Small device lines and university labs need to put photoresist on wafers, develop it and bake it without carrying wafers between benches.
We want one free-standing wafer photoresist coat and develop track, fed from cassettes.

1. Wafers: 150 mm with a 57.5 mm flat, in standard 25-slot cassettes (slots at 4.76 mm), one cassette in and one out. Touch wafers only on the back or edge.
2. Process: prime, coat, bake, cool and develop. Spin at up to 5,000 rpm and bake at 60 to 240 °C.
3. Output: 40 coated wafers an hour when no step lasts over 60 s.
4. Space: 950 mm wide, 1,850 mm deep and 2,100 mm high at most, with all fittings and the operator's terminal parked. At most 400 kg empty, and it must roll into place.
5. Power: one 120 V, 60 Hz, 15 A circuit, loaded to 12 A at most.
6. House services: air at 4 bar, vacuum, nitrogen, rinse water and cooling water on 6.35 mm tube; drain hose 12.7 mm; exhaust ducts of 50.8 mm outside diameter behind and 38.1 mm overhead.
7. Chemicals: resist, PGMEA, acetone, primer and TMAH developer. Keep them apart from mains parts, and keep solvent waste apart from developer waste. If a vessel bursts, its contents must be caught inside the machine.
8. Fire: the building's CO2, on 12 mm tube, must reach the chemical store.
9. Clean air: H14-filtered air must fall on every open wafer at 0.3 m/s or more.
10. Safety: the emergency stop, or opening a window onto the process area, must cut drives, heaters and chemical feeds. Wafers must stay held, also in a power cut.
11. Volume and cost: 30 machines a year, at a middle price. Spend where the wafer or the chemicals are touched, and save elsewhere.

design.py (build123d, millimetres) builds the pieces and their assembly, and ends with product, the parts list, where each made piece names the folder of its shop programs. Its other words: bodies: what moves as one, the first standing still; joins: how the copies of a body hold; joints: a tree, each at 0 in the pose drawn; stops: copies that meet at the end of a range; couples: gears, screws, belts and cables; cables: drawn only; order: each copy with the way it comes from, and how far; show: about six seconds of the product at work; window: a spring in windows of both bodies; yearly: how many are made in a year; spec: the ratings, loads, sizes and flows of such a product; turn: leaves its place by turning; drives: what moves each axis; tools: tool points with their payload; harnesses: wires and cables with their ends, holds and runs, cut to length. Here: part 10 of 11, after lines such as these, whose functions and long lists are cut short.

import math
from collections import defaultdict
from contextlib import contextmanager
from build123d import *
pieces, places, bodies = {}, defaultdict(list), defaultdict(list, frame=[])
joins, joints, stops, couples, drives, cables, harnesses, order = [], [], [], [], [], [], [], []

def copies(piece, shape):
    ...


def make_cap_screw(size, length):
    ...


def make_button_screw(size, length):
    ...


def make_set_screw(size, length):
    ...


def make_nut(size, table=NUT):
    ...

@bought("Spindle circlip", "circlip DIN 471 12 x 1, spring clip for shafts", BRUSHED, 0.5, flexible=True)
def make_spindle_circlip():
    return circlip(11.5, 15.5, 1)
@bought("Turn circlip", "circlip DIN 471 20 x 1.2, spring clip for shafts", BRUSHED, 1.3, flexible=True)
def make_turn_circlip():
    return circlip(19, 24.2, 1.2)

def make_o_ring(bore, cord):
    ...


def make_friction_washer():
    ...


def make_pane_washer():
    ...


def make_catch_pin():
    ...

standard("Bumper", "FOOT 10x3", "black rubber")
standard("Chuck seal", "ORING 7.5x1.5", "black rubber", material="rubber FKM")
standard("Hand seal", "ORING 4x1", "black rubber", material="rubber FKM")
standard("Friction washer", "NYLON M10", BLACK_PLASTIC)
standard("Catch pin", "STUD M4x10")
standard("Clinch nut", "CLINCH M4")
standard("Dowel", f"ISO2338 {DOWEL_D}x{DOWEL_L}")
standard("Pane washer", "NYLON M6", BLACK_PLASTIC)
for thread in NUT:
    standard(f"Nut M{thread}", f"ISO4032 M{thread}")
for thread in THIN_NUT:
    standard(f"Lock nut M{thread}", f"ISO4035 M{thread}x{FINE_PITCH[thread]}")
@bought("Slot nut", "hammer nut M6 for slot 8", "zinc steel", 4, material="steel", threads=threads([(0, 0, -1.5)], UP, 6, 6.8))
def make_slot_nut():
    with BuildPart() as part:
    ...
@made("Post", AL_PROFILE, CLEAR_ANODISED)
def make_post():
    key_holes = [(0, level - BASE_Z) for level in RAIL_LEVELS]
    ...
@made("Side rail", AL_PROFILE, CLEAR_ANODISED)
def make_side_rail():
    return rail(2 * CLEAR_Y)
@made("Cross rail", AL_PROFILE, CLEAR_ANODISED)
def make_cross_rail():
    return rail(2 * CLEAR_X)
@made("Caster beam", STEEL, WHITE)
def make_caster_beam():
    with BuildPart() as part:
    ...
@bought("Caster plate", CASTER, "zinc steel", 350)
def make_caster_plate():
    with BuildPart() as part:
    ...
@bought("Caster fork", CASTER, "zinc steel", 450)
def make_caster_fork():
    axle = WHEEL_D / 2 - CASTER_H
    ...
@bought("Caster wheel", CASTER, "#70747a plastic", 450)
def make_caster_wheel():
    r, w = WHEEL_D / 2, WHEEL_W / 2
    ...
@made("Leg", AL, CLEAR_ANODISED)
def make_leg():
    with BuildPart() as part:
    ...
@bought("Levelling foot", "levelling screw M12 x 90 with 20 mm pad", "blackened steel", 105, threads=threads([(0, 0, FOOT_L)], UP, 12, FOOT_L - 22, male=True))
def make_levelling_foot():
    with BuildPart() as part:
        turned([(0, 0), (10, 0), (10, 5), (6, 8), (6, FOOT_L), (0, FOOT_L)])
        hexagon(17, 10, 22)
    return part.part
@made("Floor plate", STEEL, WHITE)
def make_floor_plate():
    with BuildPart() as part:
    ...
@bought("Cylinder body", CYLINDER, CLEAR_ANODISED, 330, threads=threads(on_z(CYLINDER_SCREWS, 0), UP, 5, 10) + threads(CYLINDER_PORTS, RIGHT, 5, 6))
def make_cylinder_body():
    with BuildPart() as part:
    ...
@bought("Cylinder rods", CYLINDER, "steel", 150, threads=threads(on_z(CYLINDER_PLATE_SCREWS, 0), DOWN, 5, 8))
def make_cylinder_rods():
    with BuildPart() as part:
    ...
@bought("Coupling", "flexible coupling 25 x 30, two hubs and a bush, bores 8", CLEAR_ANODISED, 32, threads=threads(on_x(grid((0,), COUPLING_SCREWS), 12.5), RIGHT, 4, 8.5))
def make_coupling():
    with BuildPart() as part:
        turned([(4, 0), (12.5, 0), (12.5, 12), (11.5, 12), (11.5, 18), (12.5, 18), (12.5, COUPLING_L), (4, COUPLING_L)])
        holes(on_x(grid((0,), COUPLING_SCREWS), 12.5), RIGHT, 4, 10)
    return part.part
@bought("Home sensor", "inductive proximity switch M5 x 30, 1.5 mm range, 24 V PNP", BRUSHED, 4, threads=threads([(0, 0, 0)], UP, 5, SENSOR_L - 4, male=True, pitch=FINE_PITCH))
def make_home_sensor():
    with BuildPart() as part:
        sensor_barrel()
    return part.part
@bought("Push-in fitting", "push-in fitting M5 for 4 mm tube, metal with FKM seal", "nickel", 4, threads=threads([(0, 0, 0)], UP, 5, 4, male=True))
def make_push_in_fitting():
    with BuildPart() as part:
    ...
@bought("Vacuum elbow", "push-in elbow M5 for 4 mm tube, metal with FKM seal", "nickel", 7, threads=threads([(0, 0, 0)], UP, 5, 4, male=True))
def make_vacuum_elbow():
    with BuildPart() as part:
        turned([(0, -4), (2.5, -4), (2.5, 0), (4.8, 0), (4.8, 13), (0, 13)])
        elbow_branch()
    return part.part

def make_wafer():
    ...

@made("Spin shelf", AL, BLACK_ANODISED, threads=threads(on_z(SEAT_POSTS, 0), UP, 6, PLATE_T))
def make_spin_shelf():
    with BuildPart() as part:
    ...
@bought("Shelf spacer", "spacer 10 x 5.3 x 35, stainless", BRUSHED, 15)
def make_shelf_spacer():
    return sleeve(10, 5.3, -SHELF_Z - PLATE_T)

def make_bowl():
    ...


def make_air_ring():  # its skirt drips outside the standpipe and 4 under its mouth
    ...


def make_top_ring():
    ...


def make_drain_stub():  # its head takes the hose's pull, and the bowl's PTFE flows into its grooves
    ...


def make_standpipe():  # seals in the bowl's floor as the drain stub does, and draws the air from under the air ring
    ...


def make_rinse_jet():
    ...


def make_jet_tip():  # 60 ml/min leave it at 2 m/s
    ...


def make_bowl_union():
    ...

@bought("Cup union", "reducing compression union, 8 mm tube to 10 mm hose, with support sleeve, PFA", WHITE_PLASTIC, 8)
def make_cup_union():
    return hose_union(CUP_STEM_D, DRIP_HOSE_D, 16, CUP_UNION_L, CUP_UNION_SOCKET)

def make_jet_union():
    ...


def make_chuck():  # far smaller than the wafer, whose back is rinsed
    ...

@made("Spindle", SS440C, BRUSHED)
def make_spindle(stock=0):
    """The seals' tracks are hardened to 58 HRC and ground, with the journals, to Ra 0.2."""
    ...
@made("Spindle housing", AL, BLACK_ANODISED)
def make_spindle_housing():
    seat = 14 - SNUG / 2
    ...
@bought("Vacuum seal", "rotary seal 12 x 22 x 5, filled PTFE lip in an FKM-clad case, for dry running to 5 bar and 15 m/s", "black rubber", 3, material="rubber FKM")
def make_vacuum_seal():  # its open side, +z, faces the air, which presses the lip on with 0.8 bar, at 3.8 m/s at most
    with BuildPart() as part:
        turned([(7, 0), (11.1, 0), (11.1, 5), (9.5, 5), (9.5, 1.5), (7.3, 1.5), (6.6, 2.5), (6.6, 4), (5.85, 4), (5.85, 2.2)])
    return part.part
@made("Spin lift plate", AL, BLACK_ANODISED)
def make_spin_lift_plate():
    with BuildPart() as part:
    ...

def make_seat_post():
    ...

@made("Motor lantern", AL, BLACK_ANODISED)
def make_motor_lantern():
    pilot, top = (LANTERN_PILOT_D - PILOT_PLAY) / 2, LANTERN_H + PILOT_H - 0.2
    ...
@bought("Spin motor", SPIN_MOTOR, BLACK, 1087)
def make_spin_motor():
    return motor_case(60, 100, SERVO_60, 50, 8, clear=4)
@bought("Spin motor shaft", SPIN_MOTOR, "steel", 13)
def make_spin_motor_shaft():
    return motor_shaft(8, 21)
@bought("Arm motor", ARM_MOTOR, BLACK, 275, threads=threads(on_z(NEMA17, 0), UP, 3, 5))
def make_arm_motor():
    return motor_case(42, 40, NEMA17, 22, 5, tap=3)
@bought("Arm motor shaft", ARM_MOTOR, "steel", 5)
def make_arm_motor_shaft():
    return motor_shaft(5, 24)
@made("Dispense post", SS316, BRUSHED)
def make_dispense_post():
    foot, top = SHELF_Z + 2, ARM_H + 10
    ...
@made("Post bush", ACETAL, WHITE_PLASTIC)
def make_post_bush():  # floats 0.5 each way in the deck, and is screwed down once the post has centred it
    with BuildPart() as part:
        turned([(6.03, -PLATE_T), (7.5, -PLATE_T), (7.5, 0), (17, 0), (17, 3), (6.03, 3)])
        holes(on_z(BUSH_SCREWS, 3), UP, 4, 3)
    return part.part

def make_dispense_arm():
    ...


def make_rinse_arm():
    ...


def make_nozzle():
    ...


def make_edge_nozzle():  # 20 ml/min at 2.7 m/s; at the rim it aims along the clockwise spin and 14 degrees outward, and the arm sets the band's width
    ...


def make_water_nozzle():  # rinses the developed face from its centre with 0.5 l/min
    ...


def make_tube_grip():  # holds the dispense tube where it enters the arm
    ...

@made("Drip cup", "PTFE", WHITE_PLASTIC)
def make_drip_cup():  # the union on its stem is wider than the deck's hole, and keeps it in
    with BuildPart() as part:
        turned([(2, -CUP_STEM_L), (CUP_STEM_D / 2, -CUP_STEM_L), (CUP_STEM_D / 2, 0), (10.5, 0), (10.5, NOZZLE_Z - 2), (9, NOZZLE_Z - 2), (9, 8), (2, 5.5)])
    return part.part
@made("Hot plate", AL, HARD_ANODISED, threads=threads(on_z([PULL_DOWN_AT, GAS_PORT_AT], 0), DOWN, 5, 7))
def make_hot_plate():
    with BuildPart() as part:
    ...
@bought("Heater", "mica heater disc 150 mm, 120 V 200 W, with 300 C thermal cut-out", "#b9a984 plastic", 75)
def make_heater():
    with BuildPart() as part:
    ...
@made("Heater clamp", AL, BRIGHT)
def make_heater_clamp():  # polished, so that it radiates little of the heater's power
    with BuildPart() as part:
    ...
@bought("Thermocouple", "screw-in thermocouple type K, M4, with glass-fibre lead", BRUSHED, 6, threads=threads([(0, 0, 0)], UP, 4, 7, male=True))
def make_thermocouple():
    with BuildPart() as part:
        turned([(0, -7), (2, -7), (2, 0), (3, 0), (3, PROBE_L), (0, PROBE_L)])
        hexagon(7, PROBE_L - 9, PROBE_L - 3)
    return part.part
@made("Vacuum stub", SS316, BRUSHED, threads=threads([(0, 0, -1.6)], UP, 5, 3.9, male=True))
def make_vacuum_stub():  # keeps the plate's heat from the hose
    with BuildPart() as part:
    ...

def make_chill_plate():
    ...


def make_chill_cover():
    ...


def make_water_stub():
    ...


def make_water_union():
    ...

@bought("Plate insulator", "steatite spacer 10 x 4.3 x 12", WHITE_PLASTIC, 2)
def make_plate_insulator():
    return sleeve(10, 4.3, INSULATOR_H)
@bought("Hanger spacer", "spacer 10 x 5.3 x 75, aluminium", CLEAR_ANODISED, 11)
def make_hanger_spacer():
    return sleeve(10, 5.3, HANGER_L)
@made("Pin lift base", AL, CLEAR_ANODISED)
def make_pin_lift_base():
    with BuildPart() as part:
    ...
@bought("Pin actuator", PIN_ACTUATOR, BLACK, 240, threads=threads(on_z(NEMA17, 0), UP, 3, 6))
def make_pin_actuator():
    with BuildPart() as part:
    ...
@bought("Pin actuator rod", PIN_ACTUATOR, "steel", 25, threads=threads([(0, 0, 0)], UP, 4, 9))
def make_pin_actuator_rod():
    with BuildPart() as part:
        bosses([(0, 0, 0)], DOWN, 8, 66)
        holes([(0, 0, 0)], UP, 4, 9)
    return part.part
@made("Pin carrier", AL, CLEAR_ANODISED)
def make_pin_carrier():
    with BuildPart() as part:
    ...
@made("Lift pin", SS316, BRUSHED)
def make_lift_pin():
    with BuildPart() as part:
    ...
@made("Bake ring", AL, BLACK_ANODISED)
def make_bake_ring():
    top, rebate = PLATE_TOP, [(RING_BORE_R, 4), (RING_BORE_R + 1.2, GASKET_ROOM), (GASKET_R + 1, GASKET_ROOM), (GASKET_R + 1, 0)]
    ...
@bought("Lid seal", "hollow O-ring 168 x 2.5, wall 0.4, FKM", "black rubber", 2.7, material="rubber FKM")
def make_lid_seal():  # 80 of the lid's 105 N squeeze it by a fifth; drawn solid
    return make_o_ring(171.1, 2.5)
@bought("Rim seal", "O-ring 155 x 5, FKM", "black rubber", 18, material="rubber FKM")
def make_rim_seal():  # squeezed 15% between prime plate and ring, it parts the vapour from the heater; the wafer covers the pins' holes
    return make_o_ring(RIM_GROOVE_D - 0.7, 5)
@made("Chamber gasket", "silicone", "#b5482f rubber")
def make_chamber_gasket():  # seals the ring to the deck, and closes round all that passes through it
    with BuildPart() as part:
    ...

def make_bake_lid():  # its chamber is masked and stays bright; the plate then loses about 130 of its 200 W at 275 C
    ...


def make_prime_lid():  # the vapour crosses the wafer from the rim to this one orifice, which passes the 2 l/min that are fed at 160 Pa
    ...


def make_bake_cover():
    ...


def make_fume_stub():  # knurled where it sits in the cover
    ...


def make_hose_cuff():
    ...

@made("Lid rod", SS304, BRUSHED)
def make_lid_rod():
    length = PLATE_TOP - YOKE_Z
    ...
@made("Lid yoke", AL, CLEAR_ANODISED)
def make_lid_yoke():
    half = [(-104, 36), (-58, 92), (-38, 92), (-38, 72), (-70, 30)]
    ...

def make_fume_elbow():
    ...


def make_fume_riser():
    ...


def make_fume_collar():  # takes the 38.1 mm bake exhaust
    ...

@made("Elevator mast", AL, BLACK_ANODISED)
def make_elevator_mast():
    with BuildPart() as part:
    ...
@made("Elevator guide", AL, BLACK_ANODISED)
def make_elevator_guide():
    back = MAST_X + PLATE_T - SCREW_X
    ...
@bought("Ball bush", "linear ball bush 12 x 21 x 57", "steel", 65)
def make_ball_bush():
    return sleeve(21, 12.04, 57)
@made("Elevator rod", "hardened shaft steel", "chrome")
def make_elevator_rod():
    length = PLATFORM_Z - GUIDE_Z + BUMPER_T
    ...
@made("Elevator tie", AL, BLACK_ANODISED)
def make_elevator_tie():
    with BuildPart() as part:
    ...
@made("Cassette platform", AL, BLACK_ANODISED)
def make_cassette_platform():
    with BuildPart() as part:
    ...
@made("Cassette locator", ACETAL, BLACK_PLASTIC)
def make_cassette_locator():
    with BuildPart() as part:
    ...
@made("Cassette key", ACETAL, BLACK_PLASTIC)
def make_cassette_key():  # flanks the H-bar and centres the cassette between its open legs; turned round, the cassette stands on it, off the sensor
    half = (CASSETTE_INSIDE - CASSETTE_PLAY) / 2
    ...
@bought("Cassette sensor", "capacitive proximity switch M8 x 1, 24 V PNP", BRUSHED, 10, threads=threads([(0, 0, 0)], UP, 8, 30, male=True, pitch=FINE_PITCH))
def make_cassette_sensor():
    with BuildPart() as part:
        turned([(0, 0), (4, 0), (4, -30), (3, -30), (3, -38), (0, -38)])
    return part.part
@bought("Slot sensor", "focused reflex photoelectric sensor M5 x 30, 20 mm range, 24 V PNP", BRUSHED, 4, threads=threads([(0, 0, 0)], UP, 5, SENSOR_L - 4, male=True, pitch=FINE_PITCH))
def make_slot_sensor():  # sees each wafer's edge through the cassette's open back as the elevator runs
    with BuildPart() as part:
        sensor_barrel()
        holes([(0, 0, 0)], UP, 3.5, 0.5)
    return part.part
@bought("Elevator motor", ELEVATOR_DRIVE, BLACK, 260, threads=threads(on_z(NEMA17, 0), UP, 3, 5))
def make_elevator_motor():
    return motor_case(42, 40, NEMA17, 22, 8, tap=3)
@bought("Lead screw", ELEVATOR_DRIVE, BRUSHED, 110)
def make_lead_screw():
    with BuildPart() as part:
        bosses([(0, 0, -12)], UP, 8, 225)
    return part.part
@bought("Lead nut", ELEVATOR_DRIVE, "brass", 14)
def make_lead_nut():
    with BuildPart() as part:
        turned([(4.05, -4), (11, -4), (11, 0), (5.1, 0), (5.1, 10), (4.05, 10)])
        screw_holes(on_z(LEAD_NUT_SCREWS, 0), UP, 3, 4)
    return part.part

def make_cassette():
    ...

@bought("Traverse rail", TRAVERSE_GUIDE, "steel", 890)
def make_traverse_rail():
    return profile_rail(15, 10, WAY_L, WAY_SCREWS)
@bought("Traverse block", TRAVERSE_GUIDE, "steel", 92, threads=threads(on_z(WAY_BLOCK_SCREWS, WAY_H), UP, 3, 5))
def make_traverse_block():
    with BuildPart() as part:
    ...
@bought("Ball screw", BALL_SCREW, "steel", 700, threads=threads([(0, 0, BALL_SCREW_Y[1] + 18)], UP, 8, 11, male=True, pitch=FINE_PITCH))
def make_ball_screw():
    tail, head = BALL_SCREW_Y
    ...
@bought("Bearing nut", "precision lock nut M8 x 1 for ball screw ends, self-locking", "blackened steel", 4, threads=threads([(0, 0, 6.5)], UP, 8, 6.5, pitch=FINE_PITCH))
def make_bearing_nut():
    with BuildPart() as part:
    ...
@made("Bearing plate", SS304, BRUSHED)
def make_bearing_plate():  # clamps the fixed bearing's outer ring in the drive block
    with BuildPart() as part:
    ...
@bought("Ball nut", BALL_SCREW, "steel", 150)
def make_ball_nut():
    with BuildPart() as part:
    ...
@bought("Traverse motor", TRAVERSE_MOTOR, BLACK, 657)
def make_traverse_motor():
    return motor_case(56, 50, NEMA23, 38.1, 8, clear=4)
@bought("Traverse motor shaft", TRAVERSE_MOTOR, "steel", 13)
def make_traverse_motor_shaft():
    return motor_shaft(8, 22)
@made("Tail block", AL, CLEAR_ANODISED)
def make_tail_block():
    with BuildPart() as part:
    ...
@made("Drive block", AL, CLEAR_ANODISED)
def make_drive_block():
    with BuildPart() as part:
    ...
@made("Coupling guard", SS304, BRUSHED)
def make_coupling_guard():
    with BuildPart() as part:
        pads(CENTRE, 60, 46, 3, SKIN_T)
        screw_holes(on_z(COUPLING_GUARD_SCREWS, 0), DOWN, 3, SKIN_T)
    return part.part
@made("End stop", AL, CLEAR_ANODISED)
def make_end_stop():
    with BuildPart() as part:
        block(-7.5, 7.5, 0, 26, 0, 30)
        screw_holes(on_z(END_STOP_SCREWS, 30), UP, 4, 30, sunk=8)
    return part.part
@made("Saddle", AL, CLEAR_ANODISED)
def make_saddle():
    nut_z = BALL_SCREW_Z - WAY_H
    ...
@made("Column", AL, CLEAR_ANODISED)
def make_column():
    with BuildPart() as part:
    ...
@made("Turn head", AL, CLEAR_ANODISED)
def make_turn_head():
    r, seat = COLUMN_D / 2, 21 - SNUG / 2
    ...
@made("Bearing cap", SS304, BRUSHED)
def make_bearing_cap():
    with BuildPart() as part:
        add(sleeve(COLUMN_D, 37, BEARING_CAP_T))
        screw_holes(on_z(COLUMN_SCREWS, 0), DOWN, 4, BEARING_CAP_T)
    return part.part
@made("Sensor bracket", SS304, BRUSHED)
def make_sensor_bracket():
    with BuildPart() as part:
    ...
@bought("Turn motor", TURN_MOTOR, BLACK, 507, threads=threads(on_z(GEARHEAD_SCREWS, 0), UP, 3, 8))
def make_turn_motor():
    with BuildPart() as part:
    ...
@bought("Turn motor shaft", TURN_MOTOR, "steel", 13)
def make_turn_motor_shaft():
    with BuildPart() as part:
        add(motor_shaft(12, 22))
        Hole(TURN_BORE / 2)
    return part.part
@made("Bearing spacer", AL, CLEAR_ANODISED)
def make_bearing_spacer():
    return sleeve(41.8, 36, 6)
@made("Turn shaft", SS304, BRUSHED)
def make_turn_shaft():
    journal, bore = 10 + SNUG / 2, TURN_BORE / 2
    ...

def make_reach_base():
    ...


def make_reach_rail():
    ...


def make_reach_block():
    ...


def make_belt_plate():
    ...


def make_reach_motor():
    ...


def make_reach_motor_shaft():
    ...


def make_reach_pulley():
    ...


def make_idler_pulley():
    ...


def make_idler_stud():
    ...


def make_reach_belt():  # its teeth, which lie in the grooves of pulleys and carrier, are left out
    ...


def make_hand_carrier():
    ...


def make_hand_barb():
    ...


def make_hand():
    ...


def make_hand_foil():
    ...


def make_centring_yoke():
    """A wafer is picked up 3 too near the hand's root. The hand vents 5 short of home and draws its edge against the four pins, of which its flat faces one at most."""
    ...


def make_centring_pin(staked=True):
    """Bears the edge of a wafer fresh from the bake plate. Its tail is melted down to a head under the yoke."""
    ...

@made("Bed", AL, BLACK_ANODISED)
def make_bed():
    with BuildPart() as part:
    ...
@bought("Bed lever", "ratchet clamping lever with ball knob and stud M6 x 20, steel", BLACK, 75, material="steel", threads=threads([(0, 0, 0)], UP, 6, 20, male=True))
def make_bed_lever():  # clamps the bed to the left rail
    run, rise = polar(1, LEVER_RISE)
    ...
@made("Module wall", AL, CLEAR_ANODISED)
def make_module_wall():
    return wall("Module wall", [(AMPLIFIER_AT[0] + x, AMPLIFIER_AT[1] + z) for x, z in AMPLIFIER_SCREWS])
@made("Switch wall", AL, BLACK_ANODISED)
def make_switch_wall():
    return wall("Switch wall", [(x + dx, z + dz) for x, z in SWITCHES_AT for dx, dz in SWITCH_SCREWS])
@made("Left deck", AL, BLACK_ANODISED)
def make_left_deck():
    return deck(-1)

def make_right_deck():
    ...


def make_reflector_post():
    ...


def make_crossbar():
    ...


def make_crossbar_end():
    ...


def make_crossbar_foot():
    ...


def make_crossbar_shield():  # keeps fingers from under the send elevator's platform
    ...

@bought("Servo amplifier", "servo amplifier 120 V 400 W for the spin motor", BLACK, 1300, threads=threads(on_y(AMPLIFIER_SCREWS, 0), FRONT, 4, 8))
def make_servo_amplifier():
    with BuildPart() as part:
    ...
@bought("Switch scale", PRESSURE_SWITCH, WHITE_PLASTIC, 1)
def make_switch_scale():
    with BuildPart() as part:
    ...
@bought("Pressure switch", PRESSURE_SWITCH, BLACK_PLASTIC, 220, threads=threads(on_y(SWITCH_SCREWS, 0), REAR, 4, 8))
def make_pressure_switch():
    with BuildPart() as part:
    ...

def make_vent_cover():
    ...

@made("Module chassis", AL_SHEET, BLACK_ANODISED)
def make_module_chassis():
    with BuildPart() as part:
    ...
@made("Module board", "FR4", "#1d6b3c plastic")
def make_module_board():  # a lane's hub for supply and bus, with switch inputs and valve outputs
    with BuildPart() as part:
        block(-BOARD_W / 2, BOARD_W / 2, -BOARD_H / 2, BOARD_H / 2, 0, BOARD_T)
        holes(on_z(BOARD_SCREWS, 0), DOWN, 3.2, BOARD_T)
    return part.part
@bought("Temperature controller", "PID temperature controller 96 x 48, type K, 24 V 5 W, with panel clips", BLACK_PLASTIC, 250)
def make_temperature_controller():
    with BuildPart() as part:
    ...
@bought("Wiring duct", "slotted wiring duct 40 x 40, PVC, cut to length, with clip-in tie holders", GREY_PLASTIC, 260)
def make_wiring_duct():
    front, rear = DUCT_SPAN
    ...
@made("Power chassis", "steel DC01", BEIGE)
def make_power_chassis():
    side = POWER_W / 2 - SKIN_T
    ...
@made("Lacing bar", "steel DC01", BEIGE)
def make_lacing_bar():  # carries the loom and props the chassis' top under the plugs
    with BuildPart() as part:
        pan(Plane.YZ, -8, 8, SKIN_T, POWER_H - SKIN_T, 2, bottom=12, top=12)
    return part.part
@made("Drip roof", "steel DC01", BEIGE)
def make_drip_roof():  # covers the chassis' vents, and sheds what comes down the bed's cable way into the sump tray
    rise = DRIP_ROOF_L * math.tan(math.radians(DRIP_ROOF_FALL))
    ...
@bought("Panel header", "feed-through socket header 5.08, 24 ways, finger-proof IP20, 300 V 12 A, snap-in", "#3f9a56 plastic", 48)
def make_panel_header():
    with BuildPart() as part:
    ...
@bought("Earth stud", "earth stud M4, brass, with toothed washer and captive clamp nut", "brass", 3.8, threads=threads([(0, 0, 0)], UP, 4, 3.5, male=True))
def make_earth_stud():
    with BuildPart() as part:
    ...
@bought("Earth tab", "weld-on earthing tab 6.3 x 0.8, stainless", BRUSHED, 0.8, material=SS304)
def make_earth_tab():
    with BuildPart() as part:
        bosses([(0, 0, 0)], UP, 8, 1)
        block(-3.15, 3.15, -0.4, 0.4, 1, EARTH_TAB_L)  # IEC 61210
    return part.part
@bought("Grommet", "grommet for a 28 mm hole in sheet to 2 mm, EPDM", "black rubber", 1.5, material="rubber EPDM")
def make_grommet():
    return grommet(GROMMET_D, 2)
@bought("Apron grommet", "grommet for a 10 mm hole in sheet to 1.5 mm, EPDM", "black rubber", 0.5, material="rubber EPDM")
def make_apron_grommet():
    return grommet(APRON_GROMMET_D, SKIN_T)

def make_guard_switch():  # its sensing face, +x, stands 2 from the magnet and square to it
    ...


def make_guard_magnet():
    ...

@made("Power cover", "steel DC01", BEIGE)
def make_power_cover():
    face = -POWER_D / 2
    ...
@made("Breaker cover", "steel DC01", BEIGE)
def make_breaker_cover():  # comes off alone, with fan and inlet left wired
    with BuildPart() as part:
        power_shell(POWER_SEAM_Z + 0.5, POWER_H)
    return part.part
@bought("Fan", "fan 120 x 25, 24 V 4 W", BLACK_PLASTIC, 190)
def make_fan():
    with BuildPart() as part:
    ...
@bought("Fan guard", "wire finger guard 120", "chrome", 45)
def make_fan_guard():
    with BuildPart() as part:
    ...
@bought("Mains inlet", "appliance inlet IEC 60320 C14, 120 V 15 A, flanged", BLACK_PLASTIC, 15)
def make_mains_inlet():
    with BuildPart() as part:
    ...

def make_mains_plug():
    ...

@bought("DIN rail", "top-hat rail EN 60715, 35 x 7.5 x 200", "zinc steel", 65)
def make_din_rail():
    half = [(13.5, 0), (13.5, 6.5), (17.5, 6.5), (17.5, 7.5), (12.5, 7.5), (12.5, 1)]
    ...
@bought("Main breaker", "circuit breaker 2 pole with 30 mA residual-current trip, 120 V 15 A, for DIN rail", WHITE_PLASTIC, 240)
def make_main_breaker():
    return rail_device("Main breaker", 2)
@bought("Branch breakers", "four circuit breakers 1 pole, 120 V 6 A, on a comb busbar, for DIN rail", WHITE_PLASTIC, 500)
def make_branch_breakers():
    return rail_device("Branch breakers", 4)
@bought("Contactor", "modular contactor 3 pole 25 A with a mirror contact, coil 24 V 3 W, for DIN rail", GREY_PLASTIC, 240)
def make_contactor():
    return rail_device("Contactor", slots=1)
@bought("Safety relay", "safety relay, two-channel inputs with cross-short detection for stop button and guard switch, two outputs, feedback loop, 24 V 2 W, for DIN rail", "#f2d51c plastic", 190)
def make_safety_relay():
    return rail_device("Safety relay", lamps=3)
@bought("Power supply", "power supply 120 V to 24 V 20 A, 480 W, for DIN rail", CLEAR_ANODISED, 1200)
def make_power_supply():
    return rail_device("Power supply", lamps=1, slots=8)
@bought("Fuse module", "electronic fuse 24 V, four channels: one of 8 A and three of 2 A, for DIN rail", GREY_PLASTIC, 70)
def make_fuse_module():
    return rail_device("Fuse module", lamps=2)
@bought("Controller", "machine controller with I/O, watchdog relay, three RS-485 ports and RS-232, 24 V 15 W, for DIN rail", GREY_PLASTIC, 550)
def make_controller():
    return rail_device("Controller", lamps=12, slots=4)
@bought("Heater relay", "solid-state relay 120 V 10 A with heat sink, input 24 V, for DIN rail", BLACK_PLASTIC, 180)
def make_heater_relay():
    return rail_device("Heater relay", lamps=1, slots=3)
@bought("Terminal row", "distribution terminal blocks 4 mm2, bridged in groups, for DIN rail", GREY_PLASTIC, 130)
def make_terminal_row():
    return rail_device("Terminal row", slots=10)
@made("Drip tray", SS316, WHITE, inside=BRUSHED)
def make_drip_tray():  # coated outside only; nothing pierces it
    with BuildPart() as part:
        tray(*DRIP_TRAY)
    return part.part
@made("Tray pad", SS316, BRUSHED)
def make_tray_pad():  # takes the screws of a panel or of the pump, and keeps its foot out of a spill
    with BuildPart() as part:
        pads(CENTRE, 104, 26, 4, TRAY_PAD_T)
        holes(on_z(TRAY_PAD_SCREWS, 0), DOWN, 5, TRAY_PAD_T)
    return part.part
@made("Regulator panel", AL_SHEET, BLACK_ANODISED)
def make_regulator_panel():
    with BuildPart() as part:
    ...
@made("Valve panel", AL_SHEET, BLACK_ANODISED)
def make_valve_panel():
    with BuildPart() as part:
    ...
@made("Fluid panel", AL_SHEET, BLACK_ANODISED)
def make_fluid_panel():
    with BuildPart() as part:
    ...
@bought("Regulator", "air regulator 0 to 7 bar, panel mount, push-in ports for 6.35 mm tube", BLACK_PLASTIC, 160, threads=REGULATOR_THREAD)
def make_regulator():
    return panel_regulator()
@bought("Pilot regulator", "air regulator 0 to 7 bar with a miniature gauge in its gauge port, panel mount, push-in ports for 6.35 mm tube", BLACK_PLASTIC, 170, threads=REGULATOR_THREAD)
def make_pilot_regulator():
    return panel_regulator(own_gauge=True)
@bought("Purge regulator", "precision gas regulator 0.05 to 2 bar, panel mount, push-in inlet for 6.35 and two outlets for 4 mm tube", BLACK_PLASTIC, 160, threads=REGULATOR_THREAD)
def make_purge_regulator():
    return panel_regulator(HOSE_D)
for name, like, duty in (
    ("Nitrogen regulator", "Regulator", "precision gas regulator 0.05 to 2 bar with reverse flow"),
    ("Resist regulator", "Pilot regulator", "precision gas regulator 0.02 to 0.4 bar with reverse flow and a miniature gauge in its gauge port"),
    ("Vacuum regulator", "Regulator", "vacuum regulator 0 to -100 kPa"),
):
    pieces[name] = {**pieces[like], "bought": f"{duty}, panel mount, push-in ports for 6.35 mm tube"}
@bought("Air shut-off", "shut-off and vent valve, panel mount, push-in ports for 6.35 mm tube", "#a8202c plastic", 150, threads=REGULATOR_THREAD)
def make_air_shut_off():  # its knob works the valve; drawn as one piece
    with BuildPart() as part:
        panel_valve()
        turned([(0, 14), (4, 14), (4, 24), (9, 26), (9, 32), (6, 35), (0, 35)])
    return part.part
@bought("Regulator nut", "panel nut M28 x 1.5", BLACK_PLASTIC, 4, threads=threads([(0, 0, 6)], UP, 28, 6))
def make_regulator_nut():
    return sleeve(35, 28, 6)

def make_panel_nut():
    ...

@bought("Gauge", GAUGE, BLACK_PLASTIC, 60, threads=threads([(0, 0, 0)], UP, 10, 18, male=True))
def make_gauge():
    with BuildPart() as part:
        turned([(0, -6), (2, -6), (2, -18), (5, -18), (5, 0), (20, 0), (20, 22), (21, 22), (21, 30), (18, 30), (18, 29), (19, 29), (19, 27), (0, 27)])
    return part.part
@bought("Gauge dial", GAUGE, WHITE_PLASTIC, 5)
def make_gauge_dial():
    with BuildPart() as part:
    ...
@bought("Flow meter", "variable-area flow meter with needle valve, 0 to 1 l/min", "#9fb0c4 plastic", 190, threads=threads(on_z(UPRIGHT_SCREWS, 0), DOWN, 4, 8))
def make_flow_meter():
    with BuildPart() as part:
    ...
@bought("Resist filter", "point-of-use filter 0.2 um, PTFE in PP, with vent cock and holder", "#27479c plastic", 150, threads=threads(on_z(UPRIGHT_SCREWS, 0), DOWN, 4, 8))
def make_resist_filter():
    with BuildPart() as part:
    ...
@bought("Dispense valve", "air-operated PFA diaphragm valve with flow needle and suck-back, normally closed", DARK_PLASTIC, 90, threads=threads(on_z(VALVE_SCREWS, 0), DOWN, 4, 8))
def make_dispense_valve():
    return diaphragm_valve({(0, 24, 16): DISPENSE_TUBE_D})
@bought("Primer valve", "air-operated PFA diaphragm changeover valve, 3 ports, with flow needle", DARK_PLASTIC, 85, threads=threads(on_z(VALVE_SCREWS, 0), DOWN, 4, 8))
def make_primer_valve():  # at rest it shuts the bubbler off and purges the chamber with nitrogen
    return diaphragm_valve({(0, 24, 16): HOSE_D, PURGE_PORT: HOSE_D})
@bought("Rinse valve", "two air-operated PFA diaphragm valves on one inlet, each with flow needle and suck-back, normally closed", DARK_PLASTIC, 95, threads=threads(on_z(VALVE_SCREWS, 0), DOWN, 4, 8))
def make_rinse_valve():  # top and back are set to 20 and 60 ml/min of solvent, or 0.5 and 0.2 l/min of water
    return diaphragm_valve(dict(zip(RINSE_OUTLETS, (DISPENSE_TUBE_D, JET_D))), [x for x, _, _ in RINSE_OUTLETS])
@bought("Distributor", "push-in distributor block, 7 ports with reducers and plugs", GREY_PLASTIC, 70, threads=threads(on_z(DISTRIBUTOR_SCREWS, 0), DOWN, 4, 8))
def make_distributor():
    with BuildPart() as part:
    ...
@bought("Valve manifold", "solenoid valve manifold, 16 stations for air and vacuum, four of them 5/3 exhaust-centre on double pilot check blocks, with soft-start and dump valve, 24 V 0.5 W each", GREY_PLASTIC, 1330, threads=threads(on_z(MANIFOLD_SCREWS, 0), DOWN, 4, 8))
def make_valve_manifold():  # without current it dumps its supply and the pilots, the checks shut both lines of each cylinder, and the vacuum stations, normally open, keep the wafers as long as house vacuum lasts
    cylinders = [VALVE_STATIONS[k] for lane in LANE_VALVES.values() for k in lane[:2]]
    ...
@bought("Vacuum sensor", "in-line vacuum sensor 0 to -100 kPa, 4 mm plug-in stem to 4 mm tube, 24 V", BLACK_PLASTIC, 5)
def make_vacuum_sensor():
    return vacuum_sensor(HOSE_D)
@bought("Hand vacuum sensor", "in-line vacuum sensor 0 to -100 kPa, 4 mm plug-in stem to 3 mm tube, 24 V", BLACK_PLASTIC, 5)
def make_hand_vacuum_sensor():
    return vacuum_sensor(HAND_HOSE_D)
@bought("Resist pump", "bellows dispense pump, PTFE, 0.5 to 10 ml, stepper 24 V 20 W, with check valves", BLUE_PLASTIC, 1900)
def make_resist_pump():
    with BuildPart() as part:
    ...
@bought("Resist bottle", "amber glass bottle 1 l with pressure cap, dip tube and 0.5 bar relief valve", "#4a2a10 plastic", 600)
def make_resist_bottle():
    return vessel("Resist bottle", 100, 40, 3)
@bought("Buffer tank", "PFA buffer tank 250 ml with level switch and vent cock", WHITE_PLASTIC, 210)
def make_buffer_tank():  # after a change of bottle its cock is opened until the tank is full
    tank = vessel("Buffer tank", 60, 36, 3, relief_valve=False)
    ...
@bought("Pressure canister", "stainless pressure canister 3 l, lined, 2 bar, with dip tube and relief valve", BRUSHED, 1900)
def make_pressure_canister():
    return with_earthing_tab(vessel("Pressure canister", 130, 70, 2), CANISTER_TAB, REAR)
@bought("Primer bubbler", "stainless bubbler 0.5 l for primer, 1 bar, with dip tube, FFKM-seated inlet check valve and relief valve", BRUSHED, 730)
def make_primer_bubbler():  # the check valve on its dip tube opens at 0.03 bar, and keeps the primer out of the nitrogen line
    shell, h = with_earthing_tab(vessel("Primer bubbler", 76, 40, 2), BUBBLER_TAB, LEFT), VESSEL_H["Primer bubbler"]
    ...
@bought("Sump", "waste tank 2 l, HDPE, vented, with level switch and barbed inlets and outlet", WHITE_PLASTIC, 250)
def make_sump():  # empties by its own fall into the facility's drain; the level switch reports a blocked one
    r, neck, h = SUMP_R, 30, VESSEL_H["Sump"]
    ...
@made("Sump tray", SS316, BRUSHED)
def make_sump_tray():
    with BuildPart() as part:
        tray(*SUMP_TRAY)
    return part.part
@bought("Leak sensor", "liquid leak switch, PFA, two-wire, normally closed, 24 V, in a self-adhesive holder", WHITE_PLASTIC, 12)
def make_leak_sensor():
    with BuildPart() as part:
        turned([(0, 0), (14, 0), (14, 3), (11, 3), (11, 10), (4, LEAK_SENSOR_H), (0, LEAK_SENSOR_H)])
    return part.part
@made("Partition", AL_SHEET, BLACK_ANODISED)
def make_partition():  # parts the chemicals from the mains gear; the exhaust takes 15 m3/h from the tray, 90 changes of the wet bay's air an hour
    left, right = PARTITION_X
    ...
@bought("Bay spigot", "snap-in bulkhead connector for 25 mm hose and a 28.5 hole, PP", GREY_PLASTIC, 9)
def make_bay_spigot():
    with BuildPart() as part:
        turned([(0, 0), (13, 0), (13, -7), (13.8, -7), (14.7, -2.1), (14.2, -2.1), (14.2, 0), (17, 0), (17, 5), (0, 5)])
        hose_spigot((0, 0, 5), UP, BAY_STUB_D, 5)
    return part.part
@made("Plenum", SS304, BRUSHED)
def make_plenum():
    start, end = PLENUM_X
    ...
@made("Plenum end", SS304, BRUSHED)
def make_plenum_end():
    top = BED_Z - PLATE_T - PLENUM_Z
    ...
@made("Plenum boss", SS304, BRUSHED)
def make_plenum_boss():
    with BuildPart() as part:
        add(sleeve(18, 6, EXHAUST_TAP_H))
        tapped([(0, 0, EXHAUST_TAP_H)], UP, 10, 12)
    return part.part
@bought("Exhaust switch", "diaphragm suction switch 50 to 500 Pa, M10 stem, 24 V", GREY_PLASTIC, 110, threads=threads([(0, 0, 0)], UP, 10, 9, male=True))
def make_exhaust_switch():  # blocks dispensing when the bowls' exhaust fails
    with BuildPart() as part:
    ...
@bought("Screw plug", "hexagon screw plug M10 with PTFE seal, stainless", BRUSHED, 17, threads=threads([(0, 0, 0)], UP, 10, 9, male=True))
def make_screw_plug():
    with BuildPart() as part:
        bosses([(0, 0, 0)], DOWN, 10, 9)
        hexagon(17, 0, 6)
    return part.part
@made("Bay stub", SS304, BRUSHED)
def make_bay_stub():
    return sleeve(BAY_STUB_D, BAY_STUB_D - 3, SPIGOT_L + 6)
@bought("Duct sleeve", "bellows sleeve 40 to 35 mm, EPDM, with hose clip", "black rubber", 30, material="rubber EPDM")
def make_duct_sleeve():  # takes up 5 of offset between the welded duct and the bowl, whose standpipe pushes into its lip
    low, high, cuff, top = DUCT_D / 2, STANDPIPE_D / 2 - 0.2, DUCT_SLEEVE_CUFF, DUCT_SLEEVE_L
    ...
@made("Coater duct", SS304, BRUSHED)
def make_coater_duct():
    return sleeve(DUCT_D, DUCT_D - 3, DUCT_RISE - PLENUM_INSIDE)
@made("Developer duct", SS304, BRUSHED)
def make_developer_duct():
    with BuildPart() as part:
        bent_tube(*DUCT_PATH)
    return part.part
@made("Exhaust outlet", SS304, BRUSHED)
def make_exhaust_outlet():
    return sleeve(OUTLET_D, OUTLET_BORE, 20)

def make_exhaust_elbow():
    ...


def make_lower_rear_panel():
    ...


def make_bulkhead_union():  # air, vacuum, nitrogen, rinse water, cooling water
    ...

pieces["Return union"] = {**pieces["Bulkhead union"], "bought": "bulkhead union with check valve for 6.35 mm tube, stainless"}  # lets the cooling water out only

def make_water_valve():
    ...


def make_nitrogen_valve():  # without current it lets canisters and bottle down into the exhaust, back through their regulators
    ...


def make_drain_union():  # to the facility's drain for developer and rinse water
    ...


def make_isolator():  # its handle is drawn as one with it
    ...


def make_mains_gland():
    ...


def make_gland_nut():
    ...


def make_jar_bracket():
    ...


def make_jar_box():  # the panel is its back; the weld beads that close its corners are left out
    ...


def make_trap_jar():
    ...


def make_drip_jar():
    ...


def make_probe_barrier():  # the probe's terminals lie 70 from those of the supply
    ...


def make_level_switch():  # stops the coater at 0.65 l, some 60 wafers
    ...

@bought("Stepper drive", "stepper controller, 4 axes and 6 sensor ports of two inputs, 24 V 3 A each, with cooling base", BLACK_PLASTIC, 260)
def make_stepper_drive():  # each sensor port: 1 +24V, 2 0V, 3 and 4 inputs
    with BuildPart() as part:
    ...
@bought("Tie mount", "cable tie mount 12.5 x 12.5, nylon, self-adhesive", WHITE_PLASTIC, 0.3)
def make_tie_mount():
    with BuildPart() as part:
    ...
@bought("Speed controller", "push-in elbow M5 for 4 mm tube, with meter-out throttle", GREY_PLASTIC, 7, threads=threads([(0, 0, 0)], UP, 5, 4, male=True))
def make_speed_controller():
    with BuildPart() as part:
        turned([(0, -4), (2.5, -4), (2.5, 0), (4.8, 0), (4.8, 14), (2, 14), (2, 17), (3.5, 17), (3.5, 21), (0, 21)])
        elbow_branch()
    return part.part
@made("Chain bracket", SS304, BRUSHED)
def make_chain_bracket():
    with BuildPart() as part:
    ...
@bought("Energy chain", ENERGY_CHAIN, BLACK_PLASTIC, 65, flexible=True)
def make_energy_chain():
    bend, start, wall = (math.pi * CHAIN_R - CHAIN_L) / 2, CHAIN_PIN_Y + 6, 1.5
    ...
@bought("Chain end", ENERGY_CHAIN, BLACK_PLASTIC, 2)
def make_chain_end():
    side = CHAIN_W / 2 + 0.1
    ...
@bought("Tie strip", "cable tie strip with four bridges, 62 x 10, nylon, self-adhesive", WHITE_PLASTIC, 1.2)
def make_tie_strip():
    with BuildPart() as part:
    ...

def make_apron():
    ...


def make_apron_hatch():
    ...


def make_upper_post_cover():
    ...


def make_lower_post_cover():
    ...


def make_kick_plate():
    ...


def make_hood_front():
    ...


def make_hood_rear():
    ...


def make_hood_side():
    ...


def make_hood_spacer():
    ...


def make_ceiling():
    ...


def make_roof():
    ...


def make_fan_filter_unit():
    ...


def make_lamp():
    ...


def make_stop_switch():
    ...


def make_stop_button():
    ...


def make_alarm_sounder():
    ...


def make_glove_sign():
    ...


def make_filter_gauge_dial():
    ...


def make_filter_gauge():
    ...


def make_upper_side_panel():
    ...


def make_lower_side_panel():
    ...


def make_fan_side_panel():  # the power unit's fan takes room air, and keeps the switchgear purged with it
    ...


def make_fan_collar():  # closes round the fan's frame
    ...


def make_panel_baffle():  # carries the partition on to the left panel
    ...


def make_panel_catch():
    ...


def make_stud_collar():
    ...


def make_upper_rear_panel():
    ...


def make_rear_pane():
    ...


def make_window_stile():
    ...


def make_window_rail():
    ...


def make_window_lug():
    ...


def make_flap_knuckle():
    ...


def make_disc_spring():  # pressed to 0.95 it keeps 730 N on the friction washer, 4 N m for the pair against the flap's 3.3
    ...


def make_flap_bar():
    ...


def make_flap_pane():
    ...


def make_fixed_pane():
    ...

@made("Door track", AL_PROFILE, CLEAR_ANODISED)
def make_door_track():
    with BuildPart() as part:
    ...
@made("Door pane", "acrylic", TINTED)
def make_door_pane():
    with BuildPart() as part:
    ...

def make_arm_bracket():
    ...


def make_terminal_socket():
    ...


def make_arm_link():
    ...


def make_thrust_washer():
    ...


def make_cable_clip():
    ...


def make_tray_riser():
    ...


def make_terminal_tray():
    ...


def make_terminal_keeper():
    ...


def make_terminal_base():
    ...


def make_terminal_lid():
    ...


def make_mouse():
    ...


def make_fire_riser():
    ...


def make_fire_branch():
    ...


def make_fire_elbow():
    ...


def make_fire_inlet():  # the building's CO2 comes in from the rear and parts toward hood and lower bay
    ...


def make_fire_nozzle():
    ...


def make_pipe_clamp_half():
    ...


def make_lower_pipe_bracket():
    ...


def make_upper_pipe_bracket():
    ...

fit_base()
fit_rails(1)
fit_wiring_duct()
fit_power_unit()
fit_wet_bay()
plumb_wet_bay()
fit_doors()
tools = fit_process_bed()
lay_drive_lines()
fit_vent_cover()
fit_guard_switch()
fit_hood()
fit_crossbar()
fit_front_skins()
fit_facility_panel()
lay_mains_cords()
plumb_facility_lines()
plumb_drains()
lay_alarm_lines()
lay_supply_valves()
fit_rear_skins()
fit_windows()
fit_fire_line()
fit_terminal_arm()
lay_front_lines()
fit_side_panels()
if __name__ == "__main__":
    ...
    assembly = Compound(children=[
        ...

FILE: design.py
        *copies("Bake lid", make_bake_lid()),  # Bake lid
        *copies("Prime lid", make_prime_lid()),  # Prime lid
        *copies("Bake cover", make_bake_cover()),  # Bake cover
        *copies("Fume stub", make_fume_stub()),  # Fume stub
        *copies("Hose cuff", make_hose_cuff()),  # Hose cuff
        *copies("Chill cover", make_chill_cover()),  # Chill cover
        *copies("Chill plate", make_chill_plate()),  # Chill plate
        *copies("Water stub", make_water_stub()),  # Water stub
        *copies("Water union", make_water_union()),  # Water union
        *copies("Reflector post", make_reflector_post()),  # Reflector post
        *copies("Bowl", make_bowl()),  # Bowl
        *copies("Drain stub", make_drain_stub()),  # Drain stub
        *copies("Bowl union", make_bowl_union()),  # Bowl union
        *copies("Rinse jet", make_rinse_jet()),  # Rinse jet
        *copies("Air ring", make_air_ring()),  # Air ring
        *copies("Top ring", make_top_ring()),  # Top ring
        *copies("Chuck", make_chuck()),  # Chuck
        *copies("Chuck seal", make_o_ring(7.5, 1.5)),  # Chuck seal
        *copies("Standpipe", make_standpipe()),  # Standpipe
        *copies("Jet tip", make_jet_tip()),  # Jet tip
        *copies("Jet union", make_jet_union()),  # Jet union
        *copies("Seat post", make_seat_post()),  # Seat post
        *copies("Rinse arm", make_rinse_arm()),  # Rinse arm
        *copies("Edge nozzle", make_edge_nozzle()),  # Edge nozzle
        *copies("Water nozzle", make_water_nozzle()),  # Water nozzle
        *copies("Dispense arm", make_dispense_arm()),  # Dispense arm
        *copies("Nozzle", make_nozzle()),  # Nozzle
        *copies("Tube grip", make_tube_grip()),  # Tube grip
        *copies("Right deck", make_right_deck()),  # Right deck
        *copies("Wafer", make_wafer()),  # Wafer
        *copies("Reach base", make_reach_base()),  # Reach base
        *copies("Reach rail", make_reach_rail()),  # Reach rail
        *copies("Reach block", make_reach_block()),  # Reach block
        *copies("Belt plate", make_belt_plate()),  # Belt plate
        *copies("Reach motor", make_reach_motor()),  # Reach motor
        *copies("Reach motor shaft", make_reach_motor_shaft()),  # Reach motor shaft
        *copies("Reach pulley", make_reach_pulley()),  # Reach pulley
        *copies("Idler stud", make_idler_stud()),  # Idler stud
        *copies("Idler pulley", make_idler_pulley()),  # Idler pulley
        *copies("Reach belt", make_reach_belt()),  # Reach belt
        *copies("Hand carrier", make_hand_carrier()),  # Hand carrier
        *copies("Hand barb", make_hand_barb()),  # Hand barb
        *copies("Hand", make_hand()),  # Hand
        *copies("Hand foil", make_hand_foil()),  # Hand foil
        *copies("Hand seal", make_o_ring(4, 1)),  # Hand seal
        *copies("Centring yoke", make_centring_yoke()),  # Centring yoke
        *copies("Centring pin", make_centring_pin()),  # Centring pin
        *copies("Cassette", make_cassette()),  # Cassette
        *copies("Vent cover", make_vent_cover()),  # Vent cover
        *copies("Guard switch", make_guard_switch()),  # Guard switch
        *copies("Fume elbow", make_fume_elbow()),  # Fume elbow
        *copies("Ceiling", make_ceiling()),  # Ceiling
        *copies("Lamp", make_lamp()),  # Lamp
        *copies("Fan filter unit", make_fan_filter_unit()),  # Fan filter unit
        *copies("Fume riser", make_fume_riser()),  # Fume riser
        *copies("Hood front", make_hood_front()),  # Hood front
        *copies("Stop switch", make_stop_switch()),  # Stop switch
        *copies("Stop button", make_stop_button()),  # Stop button
        *copies("Alarm sounder", make_alarm_sounder()),  # Alarm sounder
        *copies("Glove sign", make_glove_sign()),  # Glove sign
        *copies("Panel nut", make_panel_nut()),  # Panel nut
        *copies("Filter gauge", make_filter_gauge()),  # Filter gauge
        *copies("Filter gauge dial", make_filter_gauge_dial()),  # Filter gauge dial
        *copies("Hood rear", make_hood_rear()),  # Hood rear
        *copies("Hood spacer", make_hood_spacer()),  # Hood spacer
        *copies("Hood side", make_hood_side()),  # Hood side
        *copies("Roof", make_roof()),  # Roof
        *copies("Fume collar", make_fume_collar()),  # Fume collar
        *copies("Crossbar", make_crossbar()),  # Crossbar
        *copies("Crossbar end", make_crossbar_end()),  # Crossbar end
        *copies("Crossbar foot", make_crossbar_foot()),  # Crossbar foot
        *copies("Crossbar shield", make_crossbar_shield()),  # Crossbar shield
        *copies("Kick plate", make_kick_plate()),  # Kick plate
        *copies("Lower post cover", make_lower_post_cover()),  # Lower post cover
        *copies("Upper post cover", make_upper_post_cover()),  # Upper post cover
        *copies("Apron", make_apron()),  # Apron
        *copies("Apron hatch", make_apron_hatch()),  # Apron hatch
        *copies("Lower rear panel", make_lower_rear_panel()),  # Lower rear panel
        *copies("Bulkhead union", make_bulkhead_union()),  # Bulkhead union
        *copies("Return union", make_bulkhead_union()),  # Return union
        *copies("Nitrogen valve", make_nitrogen_valve()),  # Nitrogen valve
        *copies("Water valve", make_water_valve()),  # Water valve
        *copies("Nut M12", make_nut(12)),  # Nut M12
        *copies("Isolator", make_isolator()),  # Isolator
        *copies("Mains gland", make_mains_gland()),  # Mains gland
        *copies("Gland nut", make_gland_nut()),  # Gland nut
        *copies("Jar bracket", make_jar_bracket()),  # Jar bracket
        *copies("Jar box", make_jar_box()),  # Jar box
        *copies("Trap jar", make_trap_jar()),  # Trap jar
        *copies("Drip jar", make_drip_jar()),  # Drip jar
        *copies("Probe barrier", make_probe_barrier()),  # Probe barrier
        *copies("Level switch", make_level_switch()),  # Level switch
        *copies("Drain union", make_drain_union()),  # Drain union
        *copies("Exhaust elbow", make_exhaust_elbow()),  # Exhaust elbow
        *copies("Mains plug", make_mains_plug()),  # Mains plug
        *copies("Upper rear panel", make_upper_rear_panel()),  # Upper rear panel
        *copies("Rear pane", make_rear_pane()),  # Rear pane
        *copies("Pane washer", make_pane_washer()),  # Pane washer
        *copies("Window rail", make_window_rail()),  # Window rail
        *copies("Window stile", make_window_stile()),  # Window stile
        *copies("Fixed pane", make_fixed_pane()),  # Fixed pane
        *copies("Window lug", make_window_lug()),  # Window lug
        *copies("Flap bar", make_flap_bar()),  # Flap bar
        *copies("Flap knuckle", make_flap_knuckle()),  # Flap knuckle
        *copies("Disc spring", make_disc_spring()),  # Disc spring
        *copies("Flap pane", make_flap_pane()),  # Flap pane
        *copies("Guard magnet", make_guard_magnet()),  # Guard magnet
        *copies("Friction washer", make_friction_washer()),  # Friction washer
        *copies("Pipe clamp half", make_pipe_clamp_half()),  # Pipe clamp half
        *copies("Fire branch", make_fire_branch()),  # Fire branch
        *copies("Fire nozzle", make_fire_nozzle()),  # Fire nozzle
        *copies("Fire elbow", make_fire_elbow()),  # Fire elbow
        *copies("Fire inlet", make_fire_inlet()),  # Fire inlet
        *copies("Lower pipe bracket", make_lower_pipe_bracket()),  # Lower pipe bracket
        *copies("Upper pipe bracket", make_upper_pipe_bracket()),  # Upper pipe bracket
        *copies("Fire riser", make_fire_riser()),  # Fire riser
        *copies("Nut M6", make_nut(6)),  # Nut M6
        *copies("Arm bracket", make_arm_bracket()),  # Arm bracket
        *copies("Arm link", make_arm_link()),  # Arm link
        *copies("Tray riser", make_tray_riser()),  # Tray riser
        *copies("Terminal tray", make_terminal_tray()),  # Terminal tray
        *copies("Terminal keeper", make_terminal_keeper()),  # Terminal keeper
        *copies("Terminal base", make_terminal_base()),  # Terminal base
        *copies("Terminal lid", make_terminal_lid()),  # Terminal lid
        *copies("Mouse", make_mouse()),  # Mouse
        *copies("Cable clip", make_cable_clip()),  # Cable clip
        *copies("Thrust washer", make_thrust_washer()),  # Thrust washer
        *copies("Terminal socket", make_terminal_socket()),  # Terminal socket
        *copies("Stud collar", make_stud_collar()),  # Stud collar
        *copies("Panel catch", make_panel_catch()),  # Panel catch
        *copies("Lower side panel", make_lower_side_panel()),  # Lower side panel
        *copies("Fan side panel", make_fan_side_panel()),  # Fan side panel
        *copies("Fan collar", make_fan_collar()),  # Fan collar
        *copies("Panel baffle", make_panel_baffle()),  # Panel baffle
        *copies("Catch pin", make_catch_pin()),  # Catch pin
        *copies("Upper side panel", make_upper_side_panel()),  # Upper side panel
        *copies("Button screw M3x6", make_button_screw(3, 6)),  # Button screw M3x6
        *copies("Button screw M3x8", make_button_screw(3, 8)),  # Button screw M3x8
        *copies("Button screw M4x8", make_button_screw(4, 8)),  # Button screw M4x8
        *copies("Button screw M4x10", make_button_screw(4, 10)),  # Button screw M4x10
        *copies("Button screw M4x12", make_button_screw(4, 12)),  # Button screw M4x12
        *copies("Button screw M4x16", make_button_screw(4, 16)),  # Button screw M4x16
        *copies("Button screw M4x35", make_button_screw(4, 35)),  # Button screw M4x35
        *copies("Button screw M5x8", make_button_screw(5, 8)),  # Button screw M5x8

        *copies("Button screw M5x10", make_button_screw(5, 10)),  # Button screw M5x10
        *copies("Button screw M5x12", make_button_screw(5, 12)),  # Button screw M5x12
        *copies("Button screw M6x10", make_button_screw(6, 10)),  # Button screw M6x10
        *copies("Button screw M6x12", make_button_screw(6, 12)),  # Button screw M6x12
        *copies("Button screw M6x16", make_button_screw(6, 16)),  # Button screw M6x16
        *copies("Button screw M6x20", make_button_screw(6, 20)),  # Button screw M6x20
        *copies("Button screw M6x25", make_button_screw(6, 25)),  # Button screw M6x25
        *copies("Button screw M8x20", make_button_screw(8, 20)),  # Button screw M8x20
        *copies("Cap screw M2.5x8", make_cap_screw(2.5, 8)),  # Cap screw M2.5x8
        *copies("Cap screw M3x8", make_cap_screw(3, 8)),  # Cap screw M3x8
        *copies("Cap screw M3x10", make_cap_screw(3, 10)),  # Cap screw M3x10
        *copies("Cap screw M3x12", make_cap_screw(3, 12)),  # Cap screw M3x12
        *copies("Cap screw M3x14", make_cap_screw(3, 14)),  # Cap screw M3x14
        *copies("Cap screw M3x16", make_cap_screw(3, 16)),  # Cap screw M3x16
        *copies("Cap screw M3x20", make_cap_screw(3, 20)),  # Cap screw M3x20
        *copies("Cap screw M3x25", make_cap_screw(3, 25)),  # Cap screw M3x25
        *copies("Cap screw M4x10", make_cap_screw(4, 10)),  # Cap screw M4x10
        *copies("Cap screw M4x12", make_cap_screw(4, 12)),  # Cap screw M4x12
        *copies("Cap screw M4x16", make_cap_screw(4, 16)),  # Cap screw M4x16
        *copies("Cap screw M4x20", make_cap_screw(4, 20)),  # Cap screw M4x20
        *copies("Cap screw M4x30", make_cap_screw(4, 30)),  # Cap screw M4x30
        *copies("Cap screw M4x35", make_cap_screw(4, 35)),  # Cap screw M4x35
        *copies("Cap screw M4x45", make_cap_screw(4, 45)),  # Cap screw M4x45
        *copies("Cap screw M4x65", make_cap_screw(4, 65)),  # Cap screw M4x65
        *copies("Cap screw M5x12", make_cap_screw(5, 12)),  # Cap screw M5x12
        *copies("Cap screw M5x16", make_cap_screw(5, 16)),  # Cap screw M5x16
        *copies("Cap screw M5x20", make_cap_screw(5, 20)),  # Cap screw M5x20
        *copies("Cap screw M5x50", make_cap_screw(5, 50)),  # Cap screw M5x50
        *copies("Cap screw M5x90", make_cap_screw(5, 90)),  # Cap screw M5x90
        *copies("Cap screw M6x16", make_cap_screw(6, 16)),  # Cap screw M6x16
        *copies("Cap screw M6x25", make_cap_screw(6, 25)),  # Cap screw M6x25
        *copies("Cap screw M6x35", make_cap_screw(6, 35)),  # Cap screw M6x35
        *copies("Cap screw M6x40", make_cap_screw(6, 40)),  # Cap screw M6x40
        *copies("Cap screw M8x12", make_cap_screw(8, 12)),  # Cap screw M8x12
        *copies("Cap screw M10x20", make_cap_screw(10, 20)),  # Cap screw M10x20
        *copies("Cap screw M10x40", make_cap_screw(10, 40)),  # Cap screw M10x40
        *copies("Cap screw M10x60", make_cap_screw(10, 60)),  # Cap screw M10x60
        *copies("Set screw M3x4", make_set_screw(3, 4)),  # Set screw M3x4
        *copies("Set screw M3x6", make_set_screw(3, 6)),  # Set screw M3x6
        *copies("Set screw M4x6", make_set_screw(4, 6)),  # Set screw M4x6
        *copies("Set screw M4x8", make_set_screw(4, 8)),  # Set screw M4x8
    ])

product = {
    "name": "Wafer photoresist coat and develop track",
    "yearly": 30,

    "pieces": pieces,
    "bodies": bodies,
    "joins": joins,
    "joints": joints,
    "stops": stops,
    "couples": couples,
    "drives": drives,
    "tools": tools,
    # Mains, 120 V 15 A: "Supply cord" through the gland to isolator and frame earth, "Inlet cord" to the power unit, "Power loom" inside it.
    #   Four 6 A breakers feed the 24 V supply (3 A), the fan filter unit (1 A, "Hood") and, through two contactors in series, the two heaters
    #   (1.7 A each, by their relays) and the two spin amplifiers (2 A each), both by "Left feed" and "Right feed".
    # 24 V motors, fused 8 A, through the contactors: three stepper drives (2 A each, by feed, module board and "drive link"), pump ("Front"),
    #   the valves for nitrogen, rinse and cooling water (0.4 A, "Supply valves") and, behind a 1 A fuse on each board, the manifold (0.4 A, "valves").
    # 24 V ahead of the contactor, three channels fused 2 A each: controller, safety relay and fan ("Power loom") with lamp and sounder ("Hood");
    #   terminal ("Front", "Terminal"); the two module boards with their sensors (feeds).
    # Stop button and the flap's guard switch ("Hood"), two channels each, drop both contactors through the safety relay: drives and heaters stop,
    #   air and nitrogen are dumped, liquid and water valves spring shut, lids and chucks stay where they are, and chucks and hand keep their vacuum.
    # The controller reads both leak sensors and the waste jar's barrier ("Alarms", "Jar probe") and the suction in the prime plate's riser ("Hood");
    #   on an alarm it opens Permit, which feeds both contactors' coils.
    # Each module board works eight valves by ten solenoids ("valves"), reads three inputs ("Pressure switches"; "Level switches" with the exhaust switch) and hands the bus on
    #   to its amplifier and temperature controller ("link"); this reads the plate ("thermocouple") and switches the heater relay by the core HEAT.
    # Stepper drives 1 and 2 reach each lane's elevator, pin lifts, arm, their home, cassette and slot sensors and the cylinders' reed switches,
    #   drive 3 the handler's motors and sensors and the three vacuum sensors, each by the harness of its name;
    #   the amplifiers reach the spin motors by a power and an encoder cable.
    # The manifold reaches the four cylinders by two hoses each, and hot plates, spindles ("air") and hand ("Handler") by a vacuum hose.
    # Air (4.1 bar), vacuum, nitrogen, rinse water and cooling water come by "Facility lines". Nitrogen presses developer, solvent and primer,
    #   and the pump resist, through seven air-operated valves ("Pilots") to nozzles, jets and prime chamber ("liquids"); "drain" takes the waste,
    #   and "Bay exhaust" the vapour from the wet bay.
    # Each "bond" earths one of hot plates, decks, bed, solvent canister, primer bubbler, drip tray, plenum and the isolator's panel; the power unit's two covers have their wires in "Power loom".
    #   The other skins are earthed through their screws
    "cables": cables,
    "harnesses": harnesses,
    "order": order,
